**Background**

Glazing firms and drywall crews fit heavy panes and boards inside buildings where no crane reaches. Four people lift a pane by hand, and backs and glass suffer. We want a battery-powered, walk-behind vacuum lifter that lets one operator pick up a pane, drive it to the opening and set it. We expect to sell 150 a year.

**Goals**

- Payload 160 kg, with the pane's centre up to 0.75 m ahead of the front wheels; 45 kg at 1.6 m.
- Pick up panes lying flat on trestles 0.4 to 0.8 m high.
- Set upright panes with their centre up to 2.75 m above the floor, and boards on ceilings 2.8 to 3.2 m high.
- Turn a pane between portrait and landscape.
- Move a pane sideways by 80 mm in all without re-parking.
- Grip panes from 0.7 x 0.7 m upward.
- Travel at 3.5 km/h or more empty, and climb short 10% ramps empty.

**Constraints**

- Wheeled base no wider than 700 mm.
- Mass no more than 600 kg, for van tail lifts.
- 24 V electrics, to share chargers with the hire fleet; a 10-hour working day on one charge.
- Vacuum lifting rules: after any single vacuum failure the machine must still hold twice the payload, flat or upright, and must warn the operator. A power failure or emergency stop must not release the pane.
- Finished floors: no oil leaks. Dust, and occasional rain between van and building.
- Works cost no more than EUR 12,000, with no tooling that 150 machines a year cannot repay.
- Service with ordinary hand tools and stock spare parts.

The designer's answer:

**1. Upright, on half the vacuum, is the case that sizes the grip**

A 160 kg pane weighs 1,570 N. Upright it hangs by friction alone, taken as 0.5 on dry glass, and the rules take away one vacuum source. I use four pads on two separate circuits, each feeding a diagonal pair, so that a failure leaves a balanced grip.

- 250 mm pads at 60 kPa: pi/4 x 250² x 0.06 = 2,945 N each at best. Two hold 2 x 2,945 x 0.5 = 2,945 N, a factor of 1.88. Not enough.
- 300 mm pads: 3,400 N each. Two hold 3,400 N, a factor of 2.17.

The pads are 300 mm. Each hangs on a sprung, hollow stem that also carries the vacuum. With one circuit gone, two stems carry the pane 100 mm below their bushes: 785 N x 100 mm on a 16 mm stem with an 8 mm bore gives 210 MPa. The stems are therefore quenched and tempered stainless 420, which yields at 600 MPa.

**2. Tipping sets the load chart**

At 0.75 m ahead of the tyres the pane hangs 0.925 m from the front axle: 160 x 0.925 = 148 kg m. Ten 30 mm steel plates, 17 kg each, hang 0.90 m behind the axle and give 172 x 0.90 = 155 kg m. The rest of the machine supplies the margin. Each plate can be lifted off by hand. The load chart stays within four fifths of the estimated tipping load: 190 kg at 0.75 m, 135 kg at 1 m, 55 kg at 1.8 m. Load pins under the lift actuators, with angle and reach sensors, enforce it. Two fold-out legs, their rollers 13 mm above the floor, catch a sideways lean.

**3. A boom that is short at the trestle and long at the ceiling**

From boom pivot to tilt axis I need about 1.3 m close in and 2.5 m fully out. One slide with 1.14 m of travel and 0.4 m of overlap needs tubes over 1.5 m long, which is too long when closed. Three square tubes of 110, 90 and 80 mm give 1,325 to 2,465 mm.

Powering both stages would be convenient, but the cost limit decides against it. The first stage has a 500 mm actuator; the second is set by hand in three holes 320 mm apart. The powered stage runs on ten shimmed acetal pads, so ordinary hollow section will do. At 52 degrees, payload and moving parts (about 260 kg) need 260 x 9.81 x sin 52 = 2.0 kN plus an estimated 2 kN of friction; the actuator gives 7 kN.

**4. Lifting without oil, and a mast that leans into the pull**

Hydraulics would be compact, but could leak on finished floors. Two self-locking 10 kN electric actuators lift the boom from -15 to +52 degrees.

- Level: 20,000 N x 0.40 m = 8,000 N m. An upright payload fully out would take 1,570 x 2.95 = 4,630, the boom an estimated 2,600, though the load chart allows only 55 kg there.
- At 52 degrees: 20,000 x 0.257 = 5,140 N m. An upright pane takes 1,570 x 1.91 = 3,000, boom and head about 1,700. This is the tight case.

The actuators push up, so the pivot pulls the mast up and back, some 12 to 22 degrees off vertical. The mast leans back 16 degrees and carries this mostly as tension.

**5. Standing the pane up through 150 degrees**

An actuator on a simple lever swinging 150 degrees keeps only cos 75 = 26% of its lever arm at the ends. I put a 13:9 chain drive between lever and head. The lever then turns 104 degrees and keeps cos 52 = 62% in the ideal case; as laid out, the arm runs from 0.22 m to 0.10 m, smallest with the pads turned right up, where the load's own arm is short too.

Upright, the pads stand 0.48 m from the tilt axis: 1,570 x 0.48 = 754 N m, about 880 with the yoke. The drive gives 1,520. Chain pull is 880 / 0.0464 = 19 kN, against 39 kN allowable for the extra-heavy ANSI 100H chain chosen. With a cut-off a fifth above the actuator's 12 kN it would reach 47 kN, above the allowable load but a third of the chain's 145 kN strength. The driver therefore cuts the actuator off at 10 kN: that leaves 10,000 x 0.22 x 9 / 13 = 1,520 N m, or 33 kN in the chain. With the pads turned right up it leaves only 680 N m, and with the boom at its lowest a full payload needs 880 x sin 124 = 730 there: the boom must first be raised to level, where 880 x sin 139 = 580 will do. Jack screws at the tilt pin tension the chain.

**6. Hand movements at the yoke**

Every kilogram at the head costs a kilogram of glass, so sideways swing, turning and pad spacing are manual, with a plunger, a latch and clamp levers. With the pads drawn in they cover 600 x 631 mm.

**7. The last few millimetres sideways**

A slide at the head would add weight at full reach. Instead the chassis shifts on its own drive axle: two 25 mm chromed bars, 50 mm each way, moved by a 2.5 kN actuator.

The bought transaxle turns 350 mm wheels at 2,000 / 32 = 62.5 rpm, or 4.1 km/h. Peak pull is 2 x 110 / 0.175 = 1,257 N; a 10% ramp with 2% rolling drag needs 530 x 9.81 x 0.12 = 624 N, taking the heavier mass estimate. The rear wheel is steered by a tiller, 82 degrees each way, so it can be turned across to roll with a side shift.

**8. Keeping hold when the power goes**

Each circuit has its own pump, check valve, one-litre reservoir and gauge. The release valves hold vacuum at rest, and the vacuum supply bypasses the emergency-stop contactor. A 9 V cell backs up the buzzer. Two 12 V, 60 Ah batteries store 1,440 Wh.

Hoses coil along the boom to take up its travel. The boom's conduit has one hanging loop per stage. The traction motor's leads roll in a flat U as the axle shifts.

**9. Making 150 a year**

The cost limit rules out casting and stamping tools.

- Frame, boom and head: mainly S355 plate and tube, laser cut, sawn or turned, then welded. Bores that must line up are reamed after welding.
- Covers and boxes: folded or rolled DC01 sheet.
- Boom, lever and tilt pins and guide bars: hardened shaft, ground and hard chromed, in composite bushes.
- Slide pads: milled acetal.
- Chassis and boom are powder coated; head and yoke are zinc plated, as sleeves slide along the yoke's bars.
- Bought: actuators, transaxle, wheels, chain, sprockets, suction pads, pumps, valves, sensors.

**10. Assembly and service**

1. Weld and coat; press in bushes and wipers.
2. Fit vacuum units and control box, then axle carriage, guide bars and wheels.
3. Fit legs, fork and tiller; then drive cover and batteries.
4. Shim the middle tube into the outer one, fit the telescope actuator, pin the boom to the mast, fit the lift actuators, hang the counterweights.
5. Put the stop rod into the inner tube from the front. Close the chain round both sprockets on the bench and set the whole drive between the cheeks; add the tilt actuator and the swivel.
6. Slide in the inner tube, pin it, put on the stop rod's rear nut and close the boom's end, then bolt on the yoke.
7. Lay hoses and cables, and test.

The battery lid and drive cover come off with thumb screws. Slide pads can be reshimmed as they wear.

**11. Check against the brief**

- 160 kg at 0.75 m: met for tipping by calculation (190 kg), tipping to be tested; the strength of boom, mast and their welds under the chart's loads has yet to be calculated.
- 45 kg at 1.6 m: met by calculation for an upright pane (55 kg at 1.8 m); missed for a flat one, whose centre reaches only 1.31 m. Does the buyer need that too? It takes 0.1 m more on each of the three tubes and on both strokes; the closed boom then still stands a 160 kg pane up at about 0.75 m.
- Flat pick-up at 0.4 to 0.8 m: met, 0.30 to 1.04 m with the extension in its middle hole.
- Upright pane centre at 2.75 m: geometry met, 3.1 m; lift margin under a tenth, to be tested.
- Ceilings 2.8 to 3.2 m: heights met, 2.53 to 3.59 m; grip on porous board to be tested.
- Portrait and landscape: met, the yoke turns and latches every 90 degrees.
- Sideways 80 mm: met, 100 mm, with the rear wheel turned across first.
- Smallest pane 0.7 x 0.7 m: met, 600 x 631 mm.
- 3.5 km/h: met, 4.1 km/h. 10% ramp: met on the drive's short-time peak torque; grip to be tested.
- Base width 700 mm: met with the legs stowed, 620 mm over the tyres, and 641 mm over tyre and battery lid with the side shift at its end. The yoke is wider and must be swung on edge for narrow doors.
- 600 kg: met by estimate, 490 kg planned and 530 kg by adding up the parts, so the first machine is weighed.
- 24 V: met, two 12 V batteries in series. Sharing the fleet's chargers: missed, as the machine carries its own and has no socket for another. It needs a fused charging socket; which plug must it take? Ten hours: to be tested; it allows at most 144 W on average.
- Twice the payload after a vacuum failure: met on dry glass, 2.17 upright and 6,800 / 1,570 = 4.3 flat; missed on wet glass, where the usual friction of 0.2 to 0.3 gives only 0.9 to 1.3, itself still to be tested. Wet upright panes need a hook-on ledge under their lower edge until they are dried and gripped afresh. Its hold on the yoke, its weight and a reach that suits panes from 0.7 m upward, both ways round, are still to be worked out.
- Warning, and no release on power loss or stop: provided for; the control program is still to be written and proved.
- No oil leaks: there are no hydraulics; the transaxle's seals and the greased inner tube are to be tested. Dust and rain: to be tested.
- Works cost: not costed; parts and labour must be priced against the EUR 12,000 before release. The hand-set extension, manual yoke, bought drives and lack of tooling serve it.
- Stock spares: met for the bought drives, bushes and pads. Ordinary hand tools: missed for the pressed-in bushes and the chain's press-fit link, which need a press. On smooth stems the pads would need a pin spanner too, so the stems have flats for a 22 mm open spanner, and the pads unscrew by hand. Crimped ferrules would need a crimping tool, so screwed clips hold the hoses at the pads and tees. A threaded rod can draw the bushes in; may the chain stay a workshop job?

Trade-off I accept: full payload is not available at full reach. Not accepted: the hand-set extension may take 300 to 800 N to slide when level, so it is set with the boom tipped the way it should go. Unpinned, the head can then run off and crush a hand; a self-locking hand screw must move it instead, with the boom level. This safe way is missed so far: the screw's thrust, its place beside the stop rod and the reach of its crank are still to be worked out.

To the buyer: the model below doesn't have the ledge, the extension's screw, the charging socket or the longer boom yet. It stays unreleased until the ledge, the screw and the socket are in and tested, the tilt cut-off, the hose clips and the stems' flats are tested, the sums and tests left open above are passed, the control program is proved, and the three questions above are answered.

design.py (build123d, millimetres) builds the pieces and their assembly, and ends with product, the parts list, where each made piece names the folder of its shop programs. Part 1 of 5:

FILE: design.py
"""Walk-behind vacuum glazing robot, 24 V: side-shifting drive axle, three-tube boom, chain-tilted head and a yoke with four cups."""
import math

from build123d import *


# ---- Standard sizes
PITCH = {4: 0.7, 5: 0.8, 6: 1, 8: 1.25, 10: 1.5, 12: 1.75, 16: 2, 20: 2.5}  # ISO metric coarse
FLATS = {6: 10, 8: 13, 10: 16, 12: 18, 16: 24, 20: 30}
HEX_HEAD = {6: 4, 8: 5.3, 10: 6.4, 12: 7.5, 16: 10, 20: 12.5}
CAP_HEAD = {4: 7, 5: 8.5, 6: 10, 8: 13, 10: 16, 16: 24}
NUT_HIGH = {6: (5.2, 7), 8: (6.8, 9.2), 10: (8.4, 11.4), 12: (10.8, 14.4), 16: (14.8, 19.6), 20: (18, 24)}  # hexagon, and over the nylon insert
PIN, PIN_SEAT, BIG_PIN, BIG_SEAT, YOKE_PIN, YOKE_SEAT = 25, 28, 30, 34, 35, 39  # ISO 3547 composite bushes: shaft and housing
RUN, CHROME = 0.05, 0.025  # running clearance, off the shaft; hard chrome on pins and guide bars, which are drawn before plating
SLIP = 0.3  # play of a boss or tube in the hole that it is welded into
PIN_HOLE, PIN_TAP = 25.3, 25  # hole that a pin passes, depth of the M10 thread in its ends
EYE_PIN, EYE_HOLE, PROFILE_R = 12, 12.2, 9  # actuator eyes, and the corners of their profile tubes
BOLT_HOLE = 12.4  # for the bolts through the rear eyes of the telescope and tilt actuators
CIRCLIP_GROOVE, CIRCLIP_T, CIRCLIP_PLAY = (11.5, 1.1), 1, 0.3  # DIN 471 for a 12 mm shaft
CIRCLIP_BACK, CIRCLIP_LUG, CIRCLIP_GAP, CIRCLIP_HOLE = 1.8, (3.4, 3.3), 3.3, 1.7
BUTTON_HOLE, CLINCH_HOLE, GROMMET_HOLE = 22.3, 8.75, 25  # IEC 60947 panel buttons, M6 clinch nuts, grommets
GLAND = {20: (25, 27, 9, 26), 25: (30, 30, 10, 32)}  # EN 62444 cable glands: flats, height, thread length, lock nut's flats
CLIP_W, CLIP_WALL, CLIP_FOOT, CLIP_REACH = 12, 2.3, 1.6, 6.5  # DIN 3016 P-clips; the screw stands so far from the conduit
TIE_W, TIE_T = 4.8, 1.2  # cable ties
G14, G14_PITCH = 13.157, 1.337  # G1/4 vacuum ports
RIVET_NUT_HOLE, RIVET_NUT_HEAD = 7, 1  # M5 blind rivet nuts
SHEET, SHEET_R = 2, 2  # covers and boxes
EDGE_BREAK = 0.3  # on cut edges that a hand meets; those that the tumbler or the mill breaks are drawn square

# ---- Chassis: x from the front axle, z from the floor
AXLE_Z, TYRE_W, TRACK_OUT = 175, 75, 310
SIDE_Y, SIDE_T, SIDE_LOW, SIDE_TOP, SIDE_BACK, SIDE_FRONT = 130, 10, 92, 199, -640, 95
SIDE_NOSE = 170  # lower ahead of the axle, for the shift actuator
PLATE = 8
DECK_Z, DECK_Y = SIDE_TOP + PLATE, 135
GUIDES, GUIDE_Z = (62, -90), 135  # side-shift bars
SHIFT = 50  # each way
SLEEVE_D, SLEEVE_L, GUIDE_BUSH_L = 38, 2 * (SIDE_Y - SIDE_T - SHIFT), 25
WIPER_D, WIPER_SEAT = 32, 7.5  # a wiper in each end of a sleeve keeps grit and water out of its bushes
SADDLE_T, SADDLE_Y, SADDLE_LOW, SADDLE_SEAT, AXLE_BOLT_X = 20, 58, 107, 163, 33
SHIFT_X, SHIFT_Z, SHIFT_EYE, SHIFT_FIXED_Y, SHIFT_CLOSED = 69, 190, 28, 139, 205
SHIFT_ROD_Y, SHIFT_FORK, SHIFT_EAR_R = SHIFT_FIXED_Y - SHIFT_CLOSED - SHIFT, SHIFT_EYE + 1, 13
BOX_BACK, BOX_FRONT, BOX_Y, BOX_LOW, BOX_H = -368, -170, 278, DECK_Z + 40, 199
BOX_X, BOX_W = (BOX_BACK + BOX_FRONT) / 2, BOX_FRONT - BOX_BACK
BOX_T, RISER_Y, LID_H, LID_PLAY, KNOB_DOWN = 3, 100, 20, 0.5, 10
BATTERY, BATTERY_Y = (169, 260, 179), 141  # 12 V 60 Ah AGM
BATTERY_TOP, POST_IN, POST_DOWN, FUSE_H = BOX_LOW + BOX_T + BATTERY[2], 20, 12, 11
POST_X, POST_Y = BATTERY[0] / 2 - POST_IN, BATTERY_Y - BATTERY[1] / 2 + POST_IN
BATTERY_GROMMET_Z = 145  # above the box's bottom
TRACTION_Y, TRACTION_Z, TRACTION_PITCH = 45, 90, 160  # traction controller on the box's front wall, to the left of its motor leads' loop
COVER_Y, COVER_SCREW_Y, COVER_SCREW_Z = 154, 140, 125
COVER = ((BOX_FRONT + 0.5, 415), (-46, 409, 350), (105, 330, 122), (105, 105))  # outside of the drive cover: corners and their radii
PUMP_X, PUMP_Y, PUMP_PITCH = -500, 35, 100
TANK_X, TANK_Y, TANK_PITCH, TANK_L, TANK_DROP, TANK_SWITCH_L = -465, 68, 200, 170, 52, 50  # vacuum reservoirs under the deck
DECK_HOSE_X, DECK_HOSE_Y, DECK_HOSE_HOLE = -595, 75, 32

# ---- Support legs: x along the leg from its pivot
LEG_X, LEG_Y, LEG_OUT, LEG_IN = -278, 170, 90, 182.04  # pivot; bearing when out and when stowed
LEG_DIP, BEARER_W, BEARER_BEND, BEARER_END = 8, 110, 136, 52  # the pivot leans out, so the leg lies level when stowed and its roller comes down to 13 above the floor
LEG_TUBE, LEG_HEEL, LEG_L, LEG_END_T, LEG_HOLE = 50, 25, 385, 16, 16.3
LEG_GAP = LEG_TUBE / 2 + 0.5  # from the leg's middle to the bearer and to the lug
DIP_COS, DIP_SIN = math.cos(math.radians(LEG_DIP)), math.sin(math.radians(LEG_DIP))
BEARER_PIVOT = (LEG_Y - LEG_GAP * DIP_SIN - BEARER_BEND) / DIP_COS  # from the bend to the pivot
LEG_Z = SIDE_LOW - BEARER_PIVOT * DIP_SIN + LEG_GAP * DIP_COS
ROLLER_D, ROLLER_L, ROLLER_BORE, ROLLER_RECESS = 76, 48, 16.3, (46, 10)
LUG_R, LUG_NOTCH_R = 60, 41
LATCH_X, LATCH_Z, LATCH_TAIL, LATCH_LIFT = 125, 16, 172, 12.4
LATCH_SPRING, LATCH_SPRING_X, LATCH_SPRING_L = (13, 1.5), 155, 20  # in a notch under the pedal, which takes 20 to 55 N
PEG_D, PEG_L, LEG_PEG_X = 20, 38, 38

# ---- Mast and steering: mast sizes run along the mast from the boom pivot
PIVOT_X, PIVOT_Z, MAST_LEAN = -982, 1097, 16
MAST_D, MAST_W, MAST_WALL, MAST_AHEAD, MAST_TOP = 150, 100, 4, 20, 40
MAST_FOOT = (SIDE_LOW - PIVOT_Z - MAST_AHEAD * math.sin(math.radians(MAST_LEAN))) / math.cos(math.radians(MAST_LEAN))
BOSS_D, BOSS_L = 45, 106
VALVE_Z, FILTER_Z, GAUGE_Z, VACUUM_Y, VACUUM_PITCH, FILTER_L = -270, -178, -86, 24, 76, 50  # the gauge is the nearest to the cups
STEER_X, ARM_BACK, ARM_LOW, ARM_TOP, ARM_LAP = -1000, -1086, 388, 564, 25
HEAD_TUBE_D, HEAD_TUBE_BORE, HEAD_TUBE_LOW = 70, 54, ARM_LOW - 12
STEER_BOSS_D, STEER_BOSS_TOP, STEER_BOSS_PILOT = 55, ARM_TOP + 16, 12  # it holds the upper bush, and is piloted in the head tube
JOURNAL, JOURNAL_SEAT, JOURNAL_BUSH_L, JOURNAL_FILLET, JOURNAL_TAPER = 50, 55, 40, 5, (480, 548)  # the stem at its lower bush
THRUST_D, THRUST_H, THRUST_WASHER = 70, 14, 4  # ISO 104 bearing 51110
REAR_R, REAR_W, FORK_GAP, CROWN_Z, CROWN_T = 100, 60, 76, 215, 12
STEM_D, SOCKET_D, SOCKET_Z, SOCKET_H, SOCKET_DEEP = 65, 40, STEER_BOSS_TOP + 2.5, 45, 30
TILLER_BOLT_Z = SOCKET_Z + SOCKET_DEEP / 2
STEER_PEG_R, STEER_STOP_Z, STEER_STOP_BACK = 56, HEAD_TUBE_LOW - THRUST_H - PLATE, 2
STEER = round(math.degrees(math.acos((PEG_D / 2 - STEER_STOP_BACK) / STEER_PEG_R)), 1)
TILLER_D, TILLER_WALL, TILLER_Z, TILLER_R = 25, 2.5, SOCKET_Z + SOCKET_DEEP, 55
TILLER = ((38, 40), (52, -22), (218, 72), (366, 0))  # straight, then the bend after it (+ is rearward)
BELLY_Z, BELLY_BACK, BELLY_W, BELLY_H, BELLY_CABLE_HOLE, BELLY_CABLE_BACK, SWITCH_X = 868, -1518, 30, 60, 16, 48, -1372
TIE_EYE_X = STEER_X - 60
TILLER_TIES, SWITCH_LEAD, MAST_TIE_AT = (702, 795, 935), 4, (60, -317)  # the ties' heights and their lead; where the grip's conduit passes the mast
WEIGHT = ((-1130, 520, 15), (-1130, 372, 20), (-893, 372, 55), (-856, 196, 15), (-716, 196, 15), (-775, 520, 15))
WEIGHT_T, WEIGHT_COUNT, WEIGHT_PINS, WEIGHT_PIN_Z, WEIGHT_HOLE = 30, 5, (-1000, -864), 440, 28

# ---- Control box: x toward its front panel, y up the mast, z toward its lid
CASE_AT, CASE_D, CASE_H, CASE_W = (170, -515), 150, 356, 106
PANEL_Z, PANEL_KEY_Y, PANEL_LAMP_Y, PANEL_METER_Y, METER_HOLE = 45, 120, 40, -120, (25, 46)
CASE_LID_X, CASE_LID_Y, STRIP = 66, (-166, 0, 166), (14, 6)
LEDGE, GASKET_T, GASKET_GAP = 6, 3, 2  # the lid squeezes its foam gasket by a third
CASE_GROMMETS, CASE_STOP_X = ((-48, 76), (-16, 76), (16, 76), (48, 76), (46, 42)), 30  # the open grommets all face down, and drain the box
CASE_GLANDS = {"Tiller": (-48, 76, 20, 10), "Telescope": (-50, 34, 20, 13), "Pendant": (42, 22, 20, 7), "Tilt": (-6, 30, 25, 16)}  # in the top: x, z, thread, lead
CARRIER_T, CARRIER_BACK, CARRIER_FRONT, CARRIER_LOW, CARRIER_TOP, CARRIER_HOOD = 5, -125, 60, -185, 195, 60
BOARD, BOARD_AT, BOARD_INSET, BOARD_Z = (110, 120, 1.6), (0, 105), 5, 8
BOARD_HOLES = [(i * (BOARD[0] / 2 - BOARD_INSET), j * (BOARD[1] / 2 - BOARD_INSET)) for i in (-1, 1) for j in (-1, 1)]
PLUGS = {"supply": (-31.5, -52), "right pump": (-16, -52), "left pump": (-2, -52), "contactor": (11, -52), "lamp": (22, -52), "driver": (21, -22),
         "right circuit": (-46, -34), "left circuit": (-46, -16), "traction": (-46, 5), "tiller": (-46, 28), "belly": (-36, 52), "stop": (-23, 52),
         "key": (8, 52), "pendant": (45, 35), "right switch": (46, -41), "left switch": (46, -30)}  # on the board
INSIDE = {"driver": (0, -25, 112), "contactor": (-35, -132, 66), "fuse": (22, -132, 66)}  # x, y, screw pitch along y
OUTSIDE = {"charger": (-6, 60, 230), "plug": (40, -92, 48), "filter 1": (-40, -140, 66), "filter 2": (8, -140, 66)}

# ---- Boom: x along it from its pivot, z square to it
BOOM_UP, BOOM_Z, BOOM_WALL, OUTER_WALL = 9, 150, 4, 6
LIFT_RANGE = (-15, 52)
OUTER, OUTER_BACK, OUTER_FRONT, COLLAR, COLLAR_L, COLLAR_WALL = 110, -66, 900, 120, 55, 5
MID, MID_BACK, MID_MOUTH, MID_SLANT, TELESCOPE = 90, -55, 997, 27, 500
INNER, INNER_BACK = 80, 640
INNER_FRONT, INNER_SLANT = 1724, 30  # cut back at the top for the tilt lever
PIN_X, HOLE_PITCH, LOCK_PIN, LOCK_GRIP, DOUBLER_T = 962, 320, 20, 110, 5
INNER_HOLE = 23  # wider than the inner tube can sag in the middle one, so the tubes carry the load and the pin stays free
STOP_ROD_Z, STOP_ROD_L, STOP_ROD_TIP = -20, 740, 15  # the rod inside the tubes that ends the extension at its last hole
END_FRAME_T, END_WINDOW, END_SCREW_Y = 6, 78, 45
REACH_BODY, REACH_Z, REACH_PITCH, REACH_PLUG = (40, 55), 17, 26, (12, 16)  # draw-wire sensor in the boom's rear end
PAD_L, PAD_W, PAD_T, PAD_OFF = 54, 26, 2.5, 29  # the loaded pads lie over the corners of the tubes
SPIGOT_D, SPIGOT_L, SPIGOT_HOLE, SPIGOTS = 12, 5, 12.2, ((-15, 0), (15, 0))  # two on each pad, in holes of its tube
SHIM_T = 1.2  # packed from 0 to 2.6 to suit each pair of tubes, and again as the pads wear
TAIL_PAD_X, MOUTH_PAD_X = -25, OUTER_FRONT - COLLAR_L / 2
OUTRIGGER_L = 122
LIFT_TOP, LIFT_FOOT, LIFT_Y = (385, 118), (-418, DECK_Z + 30), 107  # upper pin on the boom, lower pin on the deck
LIFT_BOSS_D, LIFT_BOSS_L, LIFT_SLOT, LIFT_SLOT_DEEP, LIFT_PIN_HOLE, LIFT_EYE = 56, 78, 31, 18, 12.05, 28
LIFT_PIN_DROP, LIFT_SLOT_R = 10, 3  # the pin lies below the boss's middle, so a bridge 20 thick ties the outer ear to the boss
LIFT_SLOT_AT = LIFT_Y - OUTER / 2 - LIFT_SLOT / 2
LIFT_SEAT, LIFT_SHOULDER = LIFT_SLOT_AT - 18, 60  # the screw's shoulder goes on into the boss, so its thread takes no shear
KEEPER_AT, KEEPER_T = (-20, -14), 4  # the screw that fixes the direction in which a load pin measures
TELE_PIN, TELE_ROD_X, TELE_EYE = (185, 58), 935, 32
CLAMP_X, CLAMP_PITCH, CLAMP_BASE_T = 688, 52, 10  # DIN 3015 pipe clamp, group 5
EYE_X, EYE_T = 371, 12
PIPE_D, PIPE_WALL, PIPE_Y, PIPE_Z, PORT_BLOCKS, PORT_BLOCK, PORT_BLOCK_R, PIPE_SOCKET = 12, 1.5, 31, 23, (100, 760), (70, 28, 36), 5, 15
RED_TEE_AT, BLUE_TEE_AT, TEE_ARM = (1450, 112, 0), (1512, 0, 70), 28  # the tees hang free in their hoses, and follow the head on the coils
HOSE, BARB, HOSE_CLIP, COUPLING_L, ELBOW_L, ELBOW_LEG = 12, 14, 9, 58, 34, 6  # length of a tee's barb, width of a hose clip
CONDUIT, BOOM_CLIPS, MOUTH_CLIP, HORN_CLIPS = 16, ((450, 25), (665, 25)), (1000, -26), ((1445, 295), (1580, 295))  # on the left side
HEAD_LEAD, CHEEK_CLIPS, CHEEK_SLOPE = 10, ((1700, 285), (1775, 250), (1850, 215)), 25
SENSOR_AT, SENSOR_BRACKET, SENSOR_D = (132, 72), (50, 45), 25

# ---- Head
TILT, TILT_LEAN, TILT_RANGE = (1965, 110), BOOM_UP, (-148, 2)
CHAIN_PITCH, CHAIN_ROLLER, CHAIN_INSIDE, CHAIN_PLATE, CHAIN_PIN = 31.75, 19.05, 19.05, (30, 4.8), (9.5, 44)  # ANSI 100H
CHAIN_LINKS, BIG_TEETH, SMALL_TEETH, SPROCKET_T = 20, 13, 9, 17.6
CHAIN_CENTRES, CHAIN_SLOPE = 141.4, 16
LEVER = (TILT[0] - CHAIN_CENTRES * math.cos(math.radians(CHAIN_SLOPE)), TILT[1] + CHAIN_CENTRES * math.sin(math.radians(CHAIN_SLOPE)))
LEVER_L, LEVER_W, LEVER_T, LEVER_Y, LEVER_ANGLE = 225, 58, 10, 26, 46
HORN_PIN, CHEEK_BACK = (1138, 316), 1660
HUB_D, HUB_L, LEVER_EYE = 45, 76, 70
HUB_BEVEL = 7  # levers and ears are bevelled outside, for a groove weld all round the hub that ends flush with them
JACK_X, JACK_BLOCK, TILT_CAP, TILT_CAP_DEEP = 1915, (26, 52, 20), (56, 15), 10
EAR_W, EAR_Y, EAR_T, WEB_H = 70, 26, 10, 38
# from here on z runs from the tilt axis, and the cups face -z
DISC_Z, DISC_D, DISC_SCREW_X, DISC_NOTCH = -110, 184, 78, (10, 8)
GYRO_Y, GYRO_PITCH, GYRO_SCREW_Y = 76, 104, 62
BLOCK, BLOCK_BACK, BLOCK_FRONT, QUADRANT_T, QUADRANT_R, LOCK_R = 45, -43, 31, 12, 80, 62
SWING_Z, SWING_LEG_W, SWING_LEG_T, SWING_PLAY, SWING = -149, 40, 12, 0.3, 90.5
SWING_SLEEVE, SWING_BORE, SWING_COLLAR = 26, 16.5, (32, 16)
SWING_SPIGOT = QUADRANT_T  # each sleeve stands so deep in a fitted bore, so its screw takes no shear
SWING_SENSOR, SWING_SENSOR_AT, SWING_SENSOR_SUNK = (8, 30), (15, -LOCK_R), 0.5  # in the quadrant; the lock leg covers it only in the middle hole
SWING_LEAD_AT, SWING_LEAD_HOLE = (-32, 64), 12  # through both discs into the inclinometer
INDEX_Z, INDEX_D, INDEX_T, INDEX_NOTCH = -252, 174, 10, (10.4, 12)

# ---- Yoke
MAIN_BAR, MAIN_HALF, MAIN_Z = 50, 615, -297
YOKE_HUB_D, YOKE_HUB_TOP, YOKE_HUB_L = 45, -264.2, 66
CROSS_BAR, CROSS_HALF, CROSS_Y, CROSS_Z, BAR_WALL = 40, 412, 542, -347, 3
CROSS_SLEEVE, CROSS_SLEEVE_L, HOLDER, HOLDER_L, HOLDER_X = 60, 100, 50, 90, 345
MAIN_STOPS, CROSS_STOP = (150, 599), 397
YOKE_LATCH_Y, YOKE_LATCH_PITCH = -110, 28
GUIDE_D, GUIDE_L, CUP_STEM, STEM_TRAVEL = 28, 70, 16, 15
STEM_SEAT, STEM_BUSH_L, STEM_BUSHES = 18, 20, (1, 45)  # ISO 3547 bushes in the guide, the upper one below the stem's thread
CUP_Z, STEM_FOOT, STEM_FLATS, SPRING = -453, (26, 25), (22, 14), (26.5, 2.5)  # flats: across, and their height
CUP_D, CUP_H, CUP_PLATE_D, CUP_HUB_D = 300, 28.5, 230, 66
CUP_PLATE_T, CUP_RIBS, CUP_RIB_PITCH = 8, 7, 16
STEM_BORE, STEM_STOP, STEM_THREADS, STEM_RELIEF = 8, 20.5, (14, 26), (13.7, 3)  # lower and upper thread
CLAMP_BOSS, CLAMP_STUD = (20, 12), 25  # 5 mm of the stud is left when the bar seats

UP, DOWN, LEFT, RIGHT, AHEAD, ASTERN = (0, 0, 1), (0, 0, -1), (0, 1, 0), (0, -1, 0), (1, 0, 0), (-1, 0, 0)
ON, UNDER = (Align.CENTER, Align.CENTER, Align.MIN), (Align.CENTER, Align.CENTER, Align.MAX)


# ==== Drawing aids
def polar(r, degrees):
    return r * math.cos(math.radians(degrees)), r * math.sin(math.radians(degrees))


def at(point, way=UP, x=None):
    """A place whose z points along way."""
    return Location(Plane(point, x_dir=x or (LEFT if abs(way[0]) > 0.9 else AHEAD), z_dir=way))


def side(y, x=0, z=0):
    """The place of a plate drawn in side view; its thickness runs from y toward the right."""
    return at((x, y, z), RIGHT)


def corner(before, here, after):
    """Start, middle and end of the arc that rounds a corner (x, y, radius)."""
    point = Vector(*here[:2])
    if len(here) < 3:
        return point, point, point
    back, on = (Vector(*before[:2]) - point).normalized(), (Vector(*after[:2]) - point).normalized()
    half = math.radians(back.get_angle(on)) / 2
    return point + back * here[2] / math.tan(half), point + (back + on).normalized() * here[2] * (1 / math.sin(half) - 1), point + on * here[2] / math.tan(half)


def outline(*corners):
    """A face through corners (x, y) or (x, y, radius)."""
    arcs = [corner(corners[k - 1], c, corners[(k + 1) % len(corners)]) for k, c in enumerate(corners)]
    with BuildSketch() as face:
        with BuildLine():
            for (start, middle, end), following in zip(arcs, arcs[1:] + arcs[:1]):
                if start != end:
                    ThreePointArc(start, middle, end)
                if end != following[0]:
                    Line(end, following[0])
        make_face()
    return face.sketch


def hollow_section(w, h, wall, r=None):
    """EN 10219 hollow section, its outer corners two walls in radius."""
    with BuildSketch() as section:
        RectangleRounded(w, h, r or 2 * wall)
        RectangleRounded(w - 2 * wall, h - 2 * wall, (r or 2 * wall) - wall, mode=Mode.SUBTRACT)
    return section.sketch


def holes(d, *centres):
    with Locations(*centres):
        Circle(d / 2, mode=Mode.SUBTRACT)


def drill(d, depth, *mouths):
    with Locations(*mouths):
        Cylinder(d / 2, depth, align=UNDER, mode=Mode.SUBTRACT)


def tapped(d, depth, *mouths, pitch=None):
    """A blind thread, its core drilled three pitches deeper."""
    pitch = pitch or PITCH[d]
    drill(d, depth, *mouths)
    drill(d - pitch, depth + 3 * pitch, *mouths)


def countersink(d, depth, *mouths):
    """Bevels the mouths of holes of d at 45 degrees."""
    with Locations(*mouths):
        Cone(d / 2, d / 2 + depth, depth, align=UNDER, mode=Mode.SUBTRACT)


def deburr(piece, axis, cut=chamfer):
    """Breaks the edges round the piece's first and last face along the axis: bench work, on what is too large to tumble or to clamp."""
    faces = piece.faces().sort_by(axis)
    cut(faces[0].edges() + faces[-1].edges(), EDGE_BREAK)


def turned(*profile):
    """Revolves the points (radius, z) about z."""
    with BuildSketch(Plane.XZ, mode=Mode.PRIVATE) as half:
        Polygon(*profile, align=None)
    revolve(half.sketch, Axis.Z)


def ring(d, bore, length, edge=0.5):
    """A turned ring on z = 0, with all four edges chamfered."""
    with BuildPart() as piece:
        Cylinder(d / 2, length, align=ON)
        Cylinder(bore / 2, length, align=ON, mode=Mode.SUBTRACT)
        if edge:
            chamfer(piece.edges().filter_by(GeomType.CIRCLE), edge)
    return piece.part


def flat(w, h, t, r=0):
    """A plain rectangle of plate."""
    with BuildPart() as plate:
        with BuildSketch():
            RectangleRounded(w, h, r) if r else Rectangle(w, h)
        extrude(amount=t)
    return plate.part


def pivot_pin(length):
    """A ground and hard-chromed pin from z = 0, tapped M10 at both ends."""
    with BuildPart() as pin:
        Cylinder((PIN - RUN) / 2 - CHROME, length, align=ON)
        chamfer(pin.edges().filter_by(GeomType.CIRCLE), 1)
        tapped(10, PIN_TAP, at((0, 0, length)), at((0, 0, 0), DOWN))
    return pin.part


def mast_x(z, ahead):
    """Where a face of the mast, so far ahead of its middle, passes the height z."""
    return PIVOT_X + (MAST_AHEAD + ahead) / math.cos(math.radians(MAST_LEAN)) + (PIVOT_Z - z) * math.tan(math.radians(MAST_LEAN))


def screw_pair(x, y, pitch):
    return [(x, y - pitch / 2), (x, y + pitch / 2)]


def clip_screw(clip, d):
    """Where the screw of a P-clip for a conduit of d enters the face below."""
    return clip * Pos(d / 2 + CLIP_REACH, 0, 0)


BOOM_CLIP_SEATS = [at((x, OUTER / 2, z), LEFT, DOWN) for x, z in BOOM_CLIPS]
MOUTH_CLIP_SEAT = at((MOUTH_CLIP[0], MID / 2 + DOUBLER_T, MOUTH_CLIP[1]), LEFT, ASTERN)
HORN_CLIP_SEATS = [at((x, INNER / 2 + PLATE, z), LEFT, UP) for x, z in HORN_CLIPS]
CHEEK_CLIP_SEATS = [at((x, INNER / 2 + PLATE, z), LEFT, DOWN) * Rot(0, 0, CHEEK_SLOPE) for x, z in CHEEK_CLIPS]
CHEEK_SCREWS = [clip_screw(p, CONDUIT) for p in HORN_CLIP_SEATS] + [clip_screw(p, HEAD_LEAD) for p in CHEEK_CLIP_SEATS]
CASE_SCREWS = [p for unit in INSIDE.values() for p in screw_pair(*unit)]
BOARD_SCREWS = [(BOARD_AT[0] + x, BOARD_AT[1] + y) for x, y in BOARD_HOLES]
CARRIER_SCREWS = [p for unit in OUTSIDE.values() for p in screw_pair(*unit)]
VACUUM_SCREWS = [p for z in (VALVE_Z, GAUGE_Z) for y in (-VACUUM_Y, VACUUM_Y) for p in screw_pair(y, z, VACUUM_PITCH)]
FILTER_SCREWS = [p for y in (-VACUUM_Y, VACUUM_Y) for p in screw_pair(y, FILTER_Z, VACUUM_PITCH)]
PUMP_SCREWS = [(PUMP_X + i * PUMP_PITCH / 2, j * PUMP_Y) for j in (-1, 1) for i in (-1, 1)]
TANK_SCREWS = [(TANK_X + i * TANK_PITCH / 2, j * TANK_Y) for j in (-1, 1) for i in (-1, 1)]


# ==== Chassis
def make_chassis_side():
    with BuildPart() as plate:
        with BuildSketch():
            add(outline((SIDE_BACK, SIDE_LOW), (SIDE_FRONT, SIDE_LOW), (SIDE_FRONT, SIDE_NOSE), (30, SIDE_NOSE, 2),
                        (30, 147, 20), (-30, 147, 20), (-30, SIDE_TOP, 4), (SIDE_BACK, SIDE_TOP)))  # notched for the axle
            holes(PIN_HOLE, *[(x, GUIDE_Z) for x in GUIDES])
        extrude(amount=SIDE_T)
    return plate.part


def make_cross_plate():
    return flat(2 * (SIDE_Y - SIDE_T), SIDE_TOP - SIDE_LOW, PLATE)


def make_tail_plate():
    return flat(SIDE_Y - SIDE_T - MAST_W / 2, SIDE_TOP - SIDE_LOW, PLATE)


def make_front_plate():
    with BuildPart() as plate:
        with BuildSketch():
            RectangleRounded(2 * COVER_Y - 4, 50, 4)
            holes(6, (-COVER_SCREW_Y, 0), (COVER_SCREW_Y, 0))
        extrude(amount=PLATE)
    return plate.part


def make_deck():
    notch, gap = mast_x(SIDE_TOP, MAST_D / 2) + SLIP / 2, (MAST_W + SLIP) / 2
    with BuildPart() as deck:
        with BuildSketch():
            add(outline((BOX_FRONT, -DECK_Y, 4), (BOX_FRONT, DECK_Y, 4), (SIDE_BACK - 4, DECK_Y, 4), (-700, gap + 8, 4), (-700, gap), (notch, gap, 4),
                        (notch, -gap, 4), (-700, -gap), (-700, -gap - 8, 4), (SIDE_BACK - 4, -DECK_Y, 4)))
            holes(6, *PUMP_SCREWS, *TANK_SCREWS)
            holes(DECK_HOSE_HOLE, (DECK_HOSE_X, -DECK_HOSE_Y), (DECK_HOSE_X, DECK_HOSE_Y))
        extrude(amount=PLATE)
    return deck.part


def make_foot_plate():
    with BuildPart() as plate:
        with BuildSketch():
            add(outline((-585, -SIDE_Y, 4), (-585, SIDE_Y, 4), (SIDE_BACK, SIDE_Y, 4), (-700, 58, 20), (-758, 58, 8), (-758, -58, 8), (-700, -58, 20), (SIDE_BACK, -SIDE_Y, 4)))
            holes(12, (-735, 0))  # drains the mast
        extrude(amount=PLATE)
    return plate.part


def make_leg_bearer():
    """Its top lies on z = 0; both ends are bent down."""
    tip = Vector(BEARER_BEND, 0) + Vector(*polar(BEARER_PIVOT + BEARER_END, -LEG_DIP))
    under = tip + Vector(*polar(SIDE_T, -90 - LEG_DIP))
    half = [(BEARER_BEND, 0, 2 * SIDE_T), (tip.X, tip.Y), (under.X, under.Y), (BEARER_BEND - SIDE_T * math.tan(math.radians(LEG_DIP / 2)), -SIDE_T, SIDE_T)]
    with BuildPart() as plate:
        with BuildSketch(Plane.YZ):
            add(outline(*half, *[(-y, *rest) for y, *rest in reversed(half)]))
        extrude(amount=BEARER_W / 2, both=True)
        fillet([edge for edge in plate.edges() if abs(edge.length - SIDE_T) < 0.01], 12)
        drill(LEG_HOLE, SIDE_T, *[at((0, i * (BEARER_BEND + BEARER_PIVOT * DIP_COS), -BEARER_PIVOT * DIP_SIN), (0, i * DIP_SIN, DIP_COS)) for i in (-1, 1)])
    return plate.part


def make_leg_lug():
    with BuildPart() as lug:
        with BuildSketch():
            Circle(LUG_R)
            with Locations((0, (LEG_Y - SIDE_Y + LEG_GAP * DIP_SIN) / DIP_COS + LUG_R / 2)):
                Rectangle(3 * LUG_R, LUG_R, mode=Mode.SUBTRACT)
            for angle in (-LEG_OUT, -LEG_IN):  # the latch drops into these
                with Locations(polar(LUG_NOTCH_R + 15, angle)):
                    Rectangle(30, PLATE + 0.8, rotation=angle, mode=Mode.SUBTRACT)
            holes(LEG_HOLE, (0, 0))
        extrude(amount=PLATE)
    return lug.part


def make_stop_peg():
    with BuildPart() as peg:
        Cylinder(PEG_D / 2, PEG_L, align=ON)
    return peg.part


def make_lift_lug():
    high = LIFT_FOOT[1] - DECK_Z
    with BuildPart() as lug:
        with BuildSketch():
            add(outline((-36, -high), (36, -high), (12, 17, 10), (-12, 17, 10)))
            holes(EYE_HOLE + 0.1, (0, 0))
            holes(6, KEEPER_AT)
        extrude(amount=PLATE)
    return lug.part


def make_riser():
    with BuildPart() as tube:
        extrude(hollow_section(40, BOX_LOW - DECK_Z, 3), amount=BOX_W)
    return tube.part


def shift_ear(*root):
    """One side of a fork for the shift actuator, about its pin; x runs outward."""
    with BuildPart() as ear:
        with BuildSketch():
            add(outline(*root, (SHIFT_EAR_R, -SHIFT_EAR_R, 10), (SHIFT_EAR_R, SHIFT_EAR_R, 10), (root[0][0], SHIFT_EAR_R, 6)))
            holes(EYE_HOLE + 0.1, (0, 0))
        extrude(amount=PLATE)
    return ear.part


def make_shift_lug():
    face, top = SIDE_Y - SHIFT_FIXED_Y, SIDE_NOSE - SHIFT_Z
    return shift_ear((face - SIDE_T, top), (face, top), (face, top - 14), (face + 10, top - 14))  # on the side plate's edge and down its face


def make_shift_arm():
    face, top = SHIFT_ROD_Y + SADDLE_Y + SADDLE_T / 2, SADDLE_SEAT - SHIFT_Z
    return shift_ear((face - SADDLE_T, top), (face, top), (face, -SHIFT_EAR_R, 5))


def make_mast():
    with BuildPart() as mast:
        with BuildSketch(Plane.XY.offset(MAST_TOP)):
            add(hollow_section(MAST_D, MAST_W, MAST_WALL))
        extrude(amount=MAST_FOOT - MAST_TOP - 30)
        split(bisect_by=Plane((0, 0, MAST_FOOT), z_dir=(math.sin(math.radians(MAST_LEAN)), 0, math.cos(math.radians(MAST_LEAN)))))
        deburr(mast, Axis.Z, fillet)
        drill(BOSS_D + SLIP, MAST_W, at((-MAST_AHEAD, MAST_W / 2, 0), LEFT))
        drill(4, MAST_WALL, *[at((-MAST_D / 2, y, z), ASTERN) for y, z in VACUUM_SCREWS + FILTER_SCREWS])
    return mast.part


def make_mast_cap():
    return flat(MAST_D - 4, MAST_W - 4, 4, 6)


def make_mast_boss():
    return ring(BOSS_D, PIN_SEAT, BOSS_L, 1)


def make_arm_side():
    with BuildPart() as plate:
        with BuildSketch():
            add(outline((ARM_BACK, ARM_LOW), (mast_x(ARM_LOW, ARM_LAP - MAST_D / 2), ARM_LOW, 5), (mast_x(ARM_TOP, ARM_LAP - MAST_D / 2), ARM_TOP, 5), (ARM_BACK, ARM_TOP)))
            holes(PIN_HOLE, *[(x, WEIGHT_PIN_Z) for x in WEIGHT_PINS])
        extrude(amount=SIDE_T)
    return plate.part


def arm_plate(back, top, half, tube):
    """A level plate of the steering arm, about the steering axis; its upper face lies at top."""
    front = mast_x(top, -MAST_D / 2) - STEER_X
    with BuildPart() as plate:
        with BuildSketch():
            add(outline((back - STEER_X, -half), (front, -half), (front, half), (back - STEER_X, half)))
            holes(tube + SLIP, (0, 0))
        extrude(amount=PLATE)
    return plate.part


def make_arm_top():
    return arm_plate(ARM_BACK, ARM_TOP + PLATE, MAST_W / 2 + SIDE_T, STEER_BOSS_D)


def make_arm_floor():
    return arm_plate(ARM_BACK + PLATE, ARM_LOW + PLATE, MAST_W / 2, HEAD_TUBE_D)


def make_arm_back():
    return flat(MAST_W, ARM_TOP - ARM_LOW, PLATE)


def make_head_tube():
    length = ARM_TOP - HEAD_TUBE_LOW
    with BuildPart() as tube:
        add(ring(HEAD_TUBE_D, HEAD_TUBE_BORE, length, 0))
        drill(JOURNAL_SEAT, JOURNAL_BUSH_L + 2, at((0, 0, 0), DOWN))
        drill(STEER_BOSS_D + 0.1, STEER_BOSS_PILOT, (0, 0, length))
        rims = tube.edges().filter_by(GeomType.CIRCLE).group_by(Axis.Z)
        chamfer(rims[0] + rims[-1], 1)
    return tube.part


def make_steering_boss():
    return ring(STEER_BOSS_D, BIG_SEAT, STEER_BOSS_TOP - ARM_TOP + STEER_BOSS_PILOT, 1)


def make_tie_eye():
    with BuildPart() as eye:
        with BuildSketch():
            add(outline((-26, 0), (26, 0), (26, 66, 25), (-26, 66, 25)))
            holes(26, (0, 40))
        extrude(amount=EYE_T)
    return eye.part


def make_weight_pin():
    with BuildPart() as pin:
        Cylinder(PIN / 2, SIDE_T + WEIGHT_COUNT * WEIGHT_T + 20, align=ON)
        chamfer(pin.edges().filter_by(GeomType.CIRCLE).sort_by(Axis.Z)[-1], 2)
    return pin.part


def make_counterweight():
    with BuildPart() as weight:
        with BuildSketch():
            add(outline(*WEIGHT))
            with Locations((sum(WEIGHT_PINS) / 2 + 8, WEIGHT_PIN_Z + 44)):
                SlotOverall(156, 37, mode=Mode.SUBTRACT)  # hand hold
        extrude(amount=WEIGHT_T)
        deburr(weight, Axis.Z)
        drill(WEIGHT_HOLE, WEIGHT_T, *[(x, WEIGHT_PIN_Z - (WEIGHT_HOLE - PIN) / 2, WEIGHT_T) for x in WEIGHT_PINS])
    return weight.part


# ==== Boxes and covers
def trough(width, height, t=SHEET, r=SHEET_R):
    """The section of a folded U, standing on y = 0."""
    half, outer = width / 2, r + t
    return outline((-half, height), (-half, 0, outer), (half, 0, outer), (half, height),
                   (half - t, height), (half - t, t, r), (t - half, t, r), (t - half, height))


def trough_end(width, height, r=SHEET_R + SHEET):
    return outline((-width / 2, height), (-width / 2, 0, r), (width / 2, 0, r), (width / 2, height))


def make_battery_box():
    with BuildPart() as box:
        with BuildSketch(Plane.YZ):
            add(trough(2 * BOX_Y, BOX_H, BOX_T, BOX_T))
        extrude(amount=BOX_W / 2 - SHEET, both=True)
        drill(CLINCH_HOLE, BOX_T, at((0, 0, 0), DOWN))
    return box.part


def battery_box_wall(d, *centres):
    with BuildPart() as wall:
        with BuildSketch():
            add(trough_end(2 * BOX_Y, BOX_H, 2 * BOX_T))
            holes(CLINCH_HOLE, (0, BOX_H - KNOB_DOWN))
            holes(d, *centres)
        extrude(amount=SHEET)
    return wall.part


def make_battery_box_front():
    return battery_box_wall(CLINCH_HOLE, *[(TRACTION_Y + i * TRACTION_PITCH / 2, TRACTION_Z) for i in SIDES])


def make_battery_box_back():
    return battery_box_wall(GROMMET_HOLE, (0, BATTERY_GROMMET_Z))


LID_W, LID_L = BOX_W + 2 * (LID_PLAY + SHEET), 2 * (BOX_Y + LID_PLAY + SHEET)
LID_TOP = BOX_LOW + BOX_H + 0.7 + SHEET  # it lies on the box by the inside of its bends
LID_KNOB = LID_TOP - (BOX_LOW + BOX_H - KNOB_DOWN)


def make_battery_lid():
    """Drawn as it is folded: top face on z = 0, rims upward."""
    bend = SHEET_R + SHEET
    with BuildPart() as lid:
        with BuildSketch(Plane.XZ):
            add(trough(LID_W, LID_H))
        extrude(amount=LID_L / 2 - bend, both=True)
        with BuildSketch(Plane.YZ):
            add(trough(LID_L, LID_H))
        extrude(amount=LID_W / 2 - bend, both=True)
        rims = [edge for edge in lid.edges() if edge.center().Z > bend + 1 and edge.length > SHEET + 1]
        chamfer(rims, EDGE_BREAK)
        drill(7, LID_W, at((LID_W / 2, 0, LID_KNOB), AHEAD))
    return lid.part


def make_battery_clamp():
    with BuildPart() as clamp:
        with BuildSketch():
            Circle(45)
            holes(6.6, (0, 0))
        extrude(amount=4)
    return clamp.part


def make_drive_cover():
    first, second = corner(*COVER[:3]), corner(*COVER[1:])
    with BuildPart() as cover:
        with BuildSketch(Plane.XZ):
            with BuildLine():
                Line(COVER[0], first[0])
                ThreePointArc(*first)
                Line(first[2], second[0])
                ThreePointArc(*second)
                Line(second[2], COVER[3])
                offset(amount=SHEET, side=Side.RIGHT)
            make_face()
        extrude(amount=COVER_Y, both=True)
        ends = cover.edges().filter_by(Axis.Y)
        chamfer(ends.sort_by(Axis.X)[:2] + ends.sort_by(Axis.Z)[:2], EDGE_BREAK)
        drill(7, SHEET, *[at((COVER[3][0], i * COVER_SCREW_Y, COVER_SCREW_Z), AHEAD) for i in (-1, 1)])
    return cover.part


def make_cover_side():
    low = COVER[3][1]
    with BuildPart() as plate:
        with BuildSketch():
            add(outline(*COVER, (30, low, 4), (30, 255, 8), (-30, 255, 8), (-30, low, 4), (COVER[0][0], low, 4)))  # the axle passes through the slot
            with Locations((SHIFT_X - 14, SHIFT_Z)):
                RectangleRounded(86, 38, 16, mode=Mode.SUBTRACT)  # and the shift rod's fork here, at the end of its stroke
        extrude(amount=SHEET)
        deburr(plate, Axis.Z)
    return plate.part


def make_carrier_plate():
    r, t = CARRIER_T, CARRIER_T
    with BuildPart() as plate:
        with BuildSketch(Plane.YZ.offset(CARRIER_BACK)):  # its hood keeps the rain off the charger
            add(outline((CARRIER_LOW, 0), (CARRIER_TOP, 0, r + t), (CARRIER_TOP, -CARRIER_HOOD), (CARRIER_TOP - t, -CARRIER_HOOD), (CARRIER_TOP - t, -t, r), (CARRIER_LOW, -t)))
        extrude(amount=CARRIER_FRONT - CARRIER_BACK)
        drill(4, t, *CASE_SCREWS, *BOARD_SCREWS, *CARRIER_SCREWS)
    return plate.part


def make_control_box():
    with BuildPart() as box:
        with BuildSketch(Plane.XZ):
            add(trough(CASE_D, CASE_W))
        extrude(amount=CASE_H / 2, both=True)
        drill(4.5, SHEET, *[(x, y, SHEET) for x, y in CASE_SCREWS + BOARD_SCREWS])
        drill(BUTTON_HOLE, SHEET, *[at((CASE_D / 2, y, PANEL_Z), AHEAD) for y in (PANEL_KEY_Y, PANEL_LAMP_Y)])
        with Locations((CASE_D / 2, PANEL_METER_Y, PANEL_Z)):
            Box(2 * SHEET, METER_HOLE[1], METER_HOLE[0], mode=Mode.SUBTRACT)
    return box.part


def make_control_box_top():
    with BuildPart() as end:
        with BuildSketch():
            add(trough_end(CASE_D, CASE_W))
            holes(BUTTON_HOLE, (CASE_STOP_X, PANEL_Z + 15))
            for x, z, size, _ in CASE_GLANDS.values():
                holes(size + 0.4, (x, z))
        extrude(amount=SHEET)
    return end.part


def make_control_box_floor():
    with BuildPart() as end:
        with BuildSketch():
            add(trough_end(CASE_D, CASE_W))
            holes(GROMMET_HOLE, *CASE_GROMMETS)
        extrude(amount=SHEET)
    return end.part


def make_lid_strip():
    """Two of them frame the box's opening, as the gasket's seat."""
    x, y, inner = CASE_D / 2 - SHEET, CASE_H / 2, CASE_D / 2 - SHEET - STRIP[0]
    with BuildPart() as strip:
        with BuildSketch():
            add(outline((inner, -y), (x, -y), (x, y), (SLIP - inner, y), (SLIP - inner, y - LEDGE), (inner, y - LEDGE, 3)))
            holes(4, *[(CASE_LID_X, y) for y in CASE_LID_Y])
        extrude(amount=STRIP[1])
    return strip.part


def make_control_lid():
    with BuildPart() as lid:
        with BuildSketch():
            RectangleRounded(CASE_D, CASE_H + 2 * SHEET, 3)
            holes(4.5, *[(i * CASE_LID_X, y) for i in (-1, 1) for y in CASE_LID_Y])
        extrude(amount=SHEET)
    return lid.part


def make_lid_gasket():
    with BuildPart() as gasket:
        with BuildSketch():
            RectangleRounded(CASE_D, CASE_H + 2 * SHEET, 3)
            RectangleRounded(CASE_D - 2 * (SHEET + STRIP[0]), CASE_H - 2 * LEDGE, 3, mode=Mode.SUBTRACT)
            holes(4.5, *[(i * CASE_LID_X, y) for i in (-1, 1) for y in CASE_LID_Y])
        extrude(amount=GASKET_T)
    return gasket.part


def make_control_board():
    with BuildPart() as board:
        with BuildSketch():
            Rectangle(*BOARD[:2])
            holes(4.3, *BOARD_HOLES)
        extrude(amount=BOARD[2])
    return board.part


# ==== Axle carriage
def make_guide_bar():
    return pivot_pin(2 * SIDE_Y)


def make_guide_sleeve():
    with BuildPart() as sleeve:
        add(ring(SLEEVE_D, PIN_SEAT, SLEEVE_L, 0))
        drill(WIPER_D, WIPER_SEAT, at((0, 0, SLEEVE_L)), at((0, 0, 0), DOWN))
        rims = sleeve.edges().filter_by(GeomType.CIRCLE)
        chamfer(rims.group_by(Axis.Z)[0] + rims.group_by(Axis.Z)[-1] + rims.group_by(SortBy.RADIUS)[0], 0.5)
    return sleeve.part


def make_saddle():
    with BuildPart() as saddle:
        with BuildSketch():
            add(outline((-118, SADDLE_LOW, 12), (92, SADDLE_LOW, 12), (92, SADDLE_SEAT), (-118, SADDLE_SEAT, 12)))
            holes(SLEEVE_D + SLIP, *[(x, GUIDE_Z) for x in GUIDES])
            holes(48, (0, AXLE_Z))  # clears the axle tube
        extrude(amount=SADDLE_T)
        drill(11, SADDLE_SEAT - SADDLE_LOW, *[at((i * AXLE_BOLT_X, SADDLE_SEAT, SADDLE_T / 2), LEFT) for i in (-1, 1)])
    return saddle.part


def make_pin_washer():
    return ring(36, 10.5, 4, 0)

# ==== Support legs
def make_leg():
    with BuildPart() as leg:
        with BuildSketch(Plane.YZ.offset(-LEG_HEEL)):
            add(hollow_section(LEG_TUBE, LEG_TUBE, 4))
        extrude(amount=LEG_HEEL + LEG_L)
        deburr(leg, Axis.X)
        drill(LEG_HOLE, LEG_TUBE, (0, 0, LEG_TUBE / 2))
        drill(5, 4, (LATCH_SPRING_X, 0, LEG_TUBE / 2))  # tapped for the screw whose head seats the latch spring
    return leg.part


def make_leg_end():
    with BuildPart() as end:
        with BuildSketch():
            RectangleRounded(LEG_TUBE - 2, LEG_TUBE - 2, 7)
            holes(12, (0, 0))
        extrude(amount=LEG_END_T)
    return end.part


def make_leg_roller():
    with BuildPart() as roller:
        turned((ROLLER_BORE / 2, 0), (ROLLER_D / 2 - 3, 0), (ROLLER_D / 2, 3), (ROLLER_D / 2, ROLLER_L - 3), (ROLLER_D / 2 - 3, ROLLER_L), (ROLLER_BORE / 2, ROLLER_L))
        drill(*ROLLER_RECESS, (0, 0, ROLLER_L))
    return roller.part


def make_latch_ear():
    """One on each side of the latch; they reach up to the lug, and take the side load off the latch's bolt."""
    nose = LUG_R + 4 - LATCH_X
    with BuildPart() as ear:
        with BuildSketch():
            add(outline((nose, -LATCH_Z), (15, -LATCH_Z), (15, 11, 9), (nose, 11, 5)))
            holes(8.3, (0, 0))
        extrude(amount=PLATE)
    return ear.part


def make_leg_latch():
    nose, tail = LUG_NOTCH_R + 3 - LATCH_X, LATCH_TAIL - LATCH_X
    with BuildPart() as latch:
        with BuildSketch():
            add(outline((nose, -LATCH_Z, 2), (nose + 22, -LATCH_Z, 2), (nose + 32, -11, 5), (12, -11, 5), (tail, -6), (tail, 11), (nose, 11, 6)))
            holes(8.3, (0, 0))
            with Locations((LATCH_SPRING_X - LATCH_X, LATCH_SPRING_L - LATCH_Z)):  # the spring's notch, and a nib inside the spring
                Rectangle(LATCH_SPRING[0] + 4, LATCH_SPRING_L, align=(Align.CENTER, Align.MAX), mode=Mode.SUBTRACT)
                Polygon((-2.5, 0), (-1.5, -4), (1.5, -4), (2.5, 0), align=None)
        extrude(amount=PLATE)
    return latch.part


def make_latch_spring():
    return ring(LATCH_SPRING[0], LATCH_SPRING[0] - 2 * LATCH_SPRING[1], LATCH_SPRING_L, 0)


def make_latch_pedal():
    return flat(26, 48, 4, 3)


# ==== Steering
def make_fork_crown():
    return flat(90, FORK_GAP + 2 * SIDE_T + 12, CROWN_T, 8)


def make_fork_blade():
    with BuildPart() as blade:
        with BuildSketch():
            add(outline((-26, -28, 24), (26, -28, 24), (40, CROWN_Z - REAR_R), (-40, CROWN_Z - REAR_R)))
            holes(20.4, (0, 0))
        extrude(amount=SIDE_T)
    return blade.part


def make_steering_stem():
    """Drawn at its height above the floor. The journal yields at 4,300 N m; a 30 mm step takes 880 N m, and about 3,000 N m if it is met at 4 km/h."""
    foot, journal, shaft, top = CROWN_Z + CROWN_T, (JOURNAL - RUN) / 2, (BIG_PIN - RUN) / 2, TILLER_Z - 1
    with BuildPart() as stem:
        with BuildSketch(Plane.XZ):
            add(outline((0, foot), (STEM_D / 2, foot), (STEM_D / 2, STEER_STOP_Z), (journal, STEER_STOP_Z, JOURNAL_FILLET), (journal, JOURNAL_TAPER[0]),
                        (shaft, JOURNAL_TAPER[1]), (shaft, top - 1), (shaft - 1, top), (0, top)))
        revolve(axis=Axis.Z)
        drill(8.2, 2 * shaft, at((0, shaft, TILLER_BOLT_Z), LEFT))
    return stem.part


def make_steering_stop():
    """Its countersunk face lies on the stem's shoulder, clear of the fillet; it is welded from below, and carries the thrust bearing."""
    with BuildPart() as stop:
        with BuildSketch():
            Circle(STEER_PEG_R + 12)
            split(bisect_by=Plane.YZ.offset(-STEER_STOP_BACK), keep=Keep.BOTTOM)
            Circle(STEM_D / 2 + 9)
            holes(JOURNAL + SLIP, (0, 0))
        extrude(amount=PLATE)
        countersink(JOURNAL + SLIP, JOURNAL_FILLET, (0, 0, PLATE))
    return stop.part


def make_tiller_socket():
    with BuildPart() as socket:
        Cylinder(SOCKET_D / 2, SOCKET_H, align=ON)
        chamfer(socket.edges().filter_by(GeomType.CIRCLE), 1)
        drill(TILLER_D + SLIP, SOCKET_H, (0, 0, SOCKET_H))
        drill(BIG_PIN, SOCKET_DEEP, at((0, 0, 0), DOWN))
        drill(8.2, SOCKET_D, at((0, SOCKET_D / 2, TILLER_BOLT_Z - SOCKET_Z), LEFT))
    return socket.part


def tiller_corners():
    """The corners (x, z) of the tiller's centre line, from its foot."""
    points, heading, last = [Vector(0, 0)], 90, 0
    for straight, bend in TILLER:
        lead = TILLER_R * math.tan(math.radians(abs(bend)) / 2)
        points.append(points[-1] + Vector(*polar(last + straight + lead, heading)))
        heading, last = heading + bend, lead
    return [(p.X, p.Y) for p in points]


def make_tiller():
    with BuildPart() as tiller:
        with BuildLine(Plane.XZ):
            FilletPolyline(*tiller_corners(), radius=TILLER_R)
        with BuildSketch():
            Circle(TILLER_D / 2)
            holes(TILLER_D - 2 * TILLER_WALL, (0, 0))
        sweep()
    return tiller.part


def on_tiller(z):
    """The place on the tiller's centre line at this height above the floor, its z along the tube."""
    corners = [Vector(STEER_X + x, 0, TILLER_Z + up) for x, up in tiller_corners()]
    low, high = next(ends for ends in zip(corners, corners[1:]) if ends[1].Z > z)
    return at(low + (high - low) * (z - low.Z) / (high.Z - low.Z), tuple((high - low).normalized()), (high.Z - low.Z, 0, low.X - high.X))


TILLER_LEAN, BELLY_FRONT = TILLER[0][1] + TILLER[1][1], on_tiller(BELLY_Z).position.X
BELLY_COPE = Pos(-BELLY_BACK, 0, -BELLY_Z) * on_tiller(BELLY_Z) * Pos(0, 0, 0.7 * BELLY_H)


def make_belly_arm():
    """Coped to the tiller's middle: its side walls straddle the tube, and the seam closes it all round."""
    with BuildPart() as arm:
        with BuildSketch(Plane.YZ):
            add(hollow_section(BELLY_W, BELLY_H, 2))
        extrude(amount=BELLY_FRONT - BELLY_BACK + 20)
        split(bisect_by=Plane((BELLY_FRONT - BELLY_BACK, 0, 0), z_dir=(-math.cos(math.radians(TILLER_LEAN)), 0, -math.sin(math.radians(TILLER_LEAN)))))
        drill(TILLER_D, 1.4 * BELLY_H, BELLY_COPE)
        drill(12, 2, (SWITCH_X - BELLY_BACK, 0, BELLY_H / 2))  # tapped M12 x 0.75 for the direction switch
        drill(BELLY_CABLE_HOLE, 2, at((BELLY_FRONT - BELLY_BACK - BELLY_CABLE_BACK, 0, -BELLY_H / 2), DOWN))
    return arm.part


def make_belly_plate():
    with BuildPart() as plate:
        with BuildSketch():
            RectangleRounded(BELLY_W, BELLY_H, 4)
            holes(22, (0, 0))  # tapped M22 x 1.5 for the belly button
        extrude(amount=4)
    return plate.part


# ==== Boom
def pad_seats(x, half, loaded):
    """Five seats round a square tube that lies along x, facing out: two on the loaded face (1 top, -1 bottom), one opposite, and one on each side next to the pair.

    The tail's pads so run in other tracks than the mouth's, and pass them as the tube goes in; the middle of each side stays free for the tube's seam.
    """
    return ([at((x, y, loaded * half), (0, 0, loaded)) for y in (-PAD_OFF, PAD_OFF)] + [at((x, 0, -loaded * half), (0, 0, -loaded))]
            + [at((x, i * half, loaded * PAD_OFF), (0, i, 0)) for i in (-1, 1)])


TAIL_SEATS = pad_seats(TAIL_PAD_X, MID / 2, 1)
MOUTH_SEATS = [seat * Rot(180, 0, 0) for seat in pad_seats(MOUTH_PAD_X, OUTER / 2 - OUTER_WALL, -1)]


def make_outer_boom():
    with BuildPart() as tube:
        with BuildSketch(Plane.YZ.offset(OUTER_BACK)):
            add(hollow_section(OUTER, OUTER, OUTER_WALL))
        extrude(amount=OUTER_FRONT - OUTER_BACK)
        deburr(tube, Axis.X)
        drill(SPIGOT_HOLE, OUTER_WALL, *[seat * Pos(*p) for seat in pad_seats(MOUTH_PAD_X, OUTER / 2, -1) for p in SPIGOTS])  # under the collar
        drill(5, OUTER_WALL, *[clip_screw(p, CONDUIT) for p in BOOM_CLIP_SEATS])
    return tube.part


def make_boom_collar():
    with BuildPart() as collar:
        with BuildSketch(Plane.XZ):
            add(trough(COLLAR, COLLAR, COLLAR_WALL, 2 * OUTER_WALL))
        extrude(amount=COLLAR_L / 2, both=True)
    return collar.part


def make_collar_strap():
    return flat(COLLAR_L, OUTER - 1, COLLAR_WALL)


def make_end_frame():
    with BuildPart() as frame:
        with BuildSketch():
            RectangleRounded(OUTER, OUTER, 2 * OUTER_WALL)
            RectangleRounded(END_WINDOW, END_WINDOW, 6, mode=Mode.SUBTRACT)
            holes(4, (-END_SCREW_Y, 0), (END_SCREW_Y, 0))
        extrude(amount=END_FRAME_T)
    return frame.part


def make_end_cover():
    with BuildPart() as cover:
        with BuildSketch():
            RectangleRounded(OUTER, OUTER, 2 * OUTER_WALL)
            holes(4.5, (-END_SCREW_Y, 0), (END_SCREW_Y, 0), (-REACH_PITCH / 2, REACH_Z), (REACH_PITCH / 2, REACH_Z))
            holes(REACH_PLUG[0] + 1, (0, REACH_Z))
        extrude(amount=SHEET)
    return cover.part


def make_pivot_plate():
    with BuildPart() as plate:
        with BuildSketch():
            add(outline((-42, 153, 10), (-42, -55, 60), (20, -112, 55), (305, 112, 25), (305, 153, 10)))
            holes(PIN_HOLE, (0, 0))
            holes(BOLT_HOLE, TELE_PIN)
        extrude(amount=PLATE)
    return plate.part


def make_outrigger():
    return ring(BOSS_D, PIN, OUTRIGGER_L, 1)


def make_outrigger_gusset():
    with BuildPart() as gusset:
        with BuildSketch():
            add(outline((0, 0), (OUTRIGGER_L - 4, 0), (OUTRIGGER_L - 4, 12, 3), (0, 62)))
        extrude(amount=EYE_T)
    return gusset.part
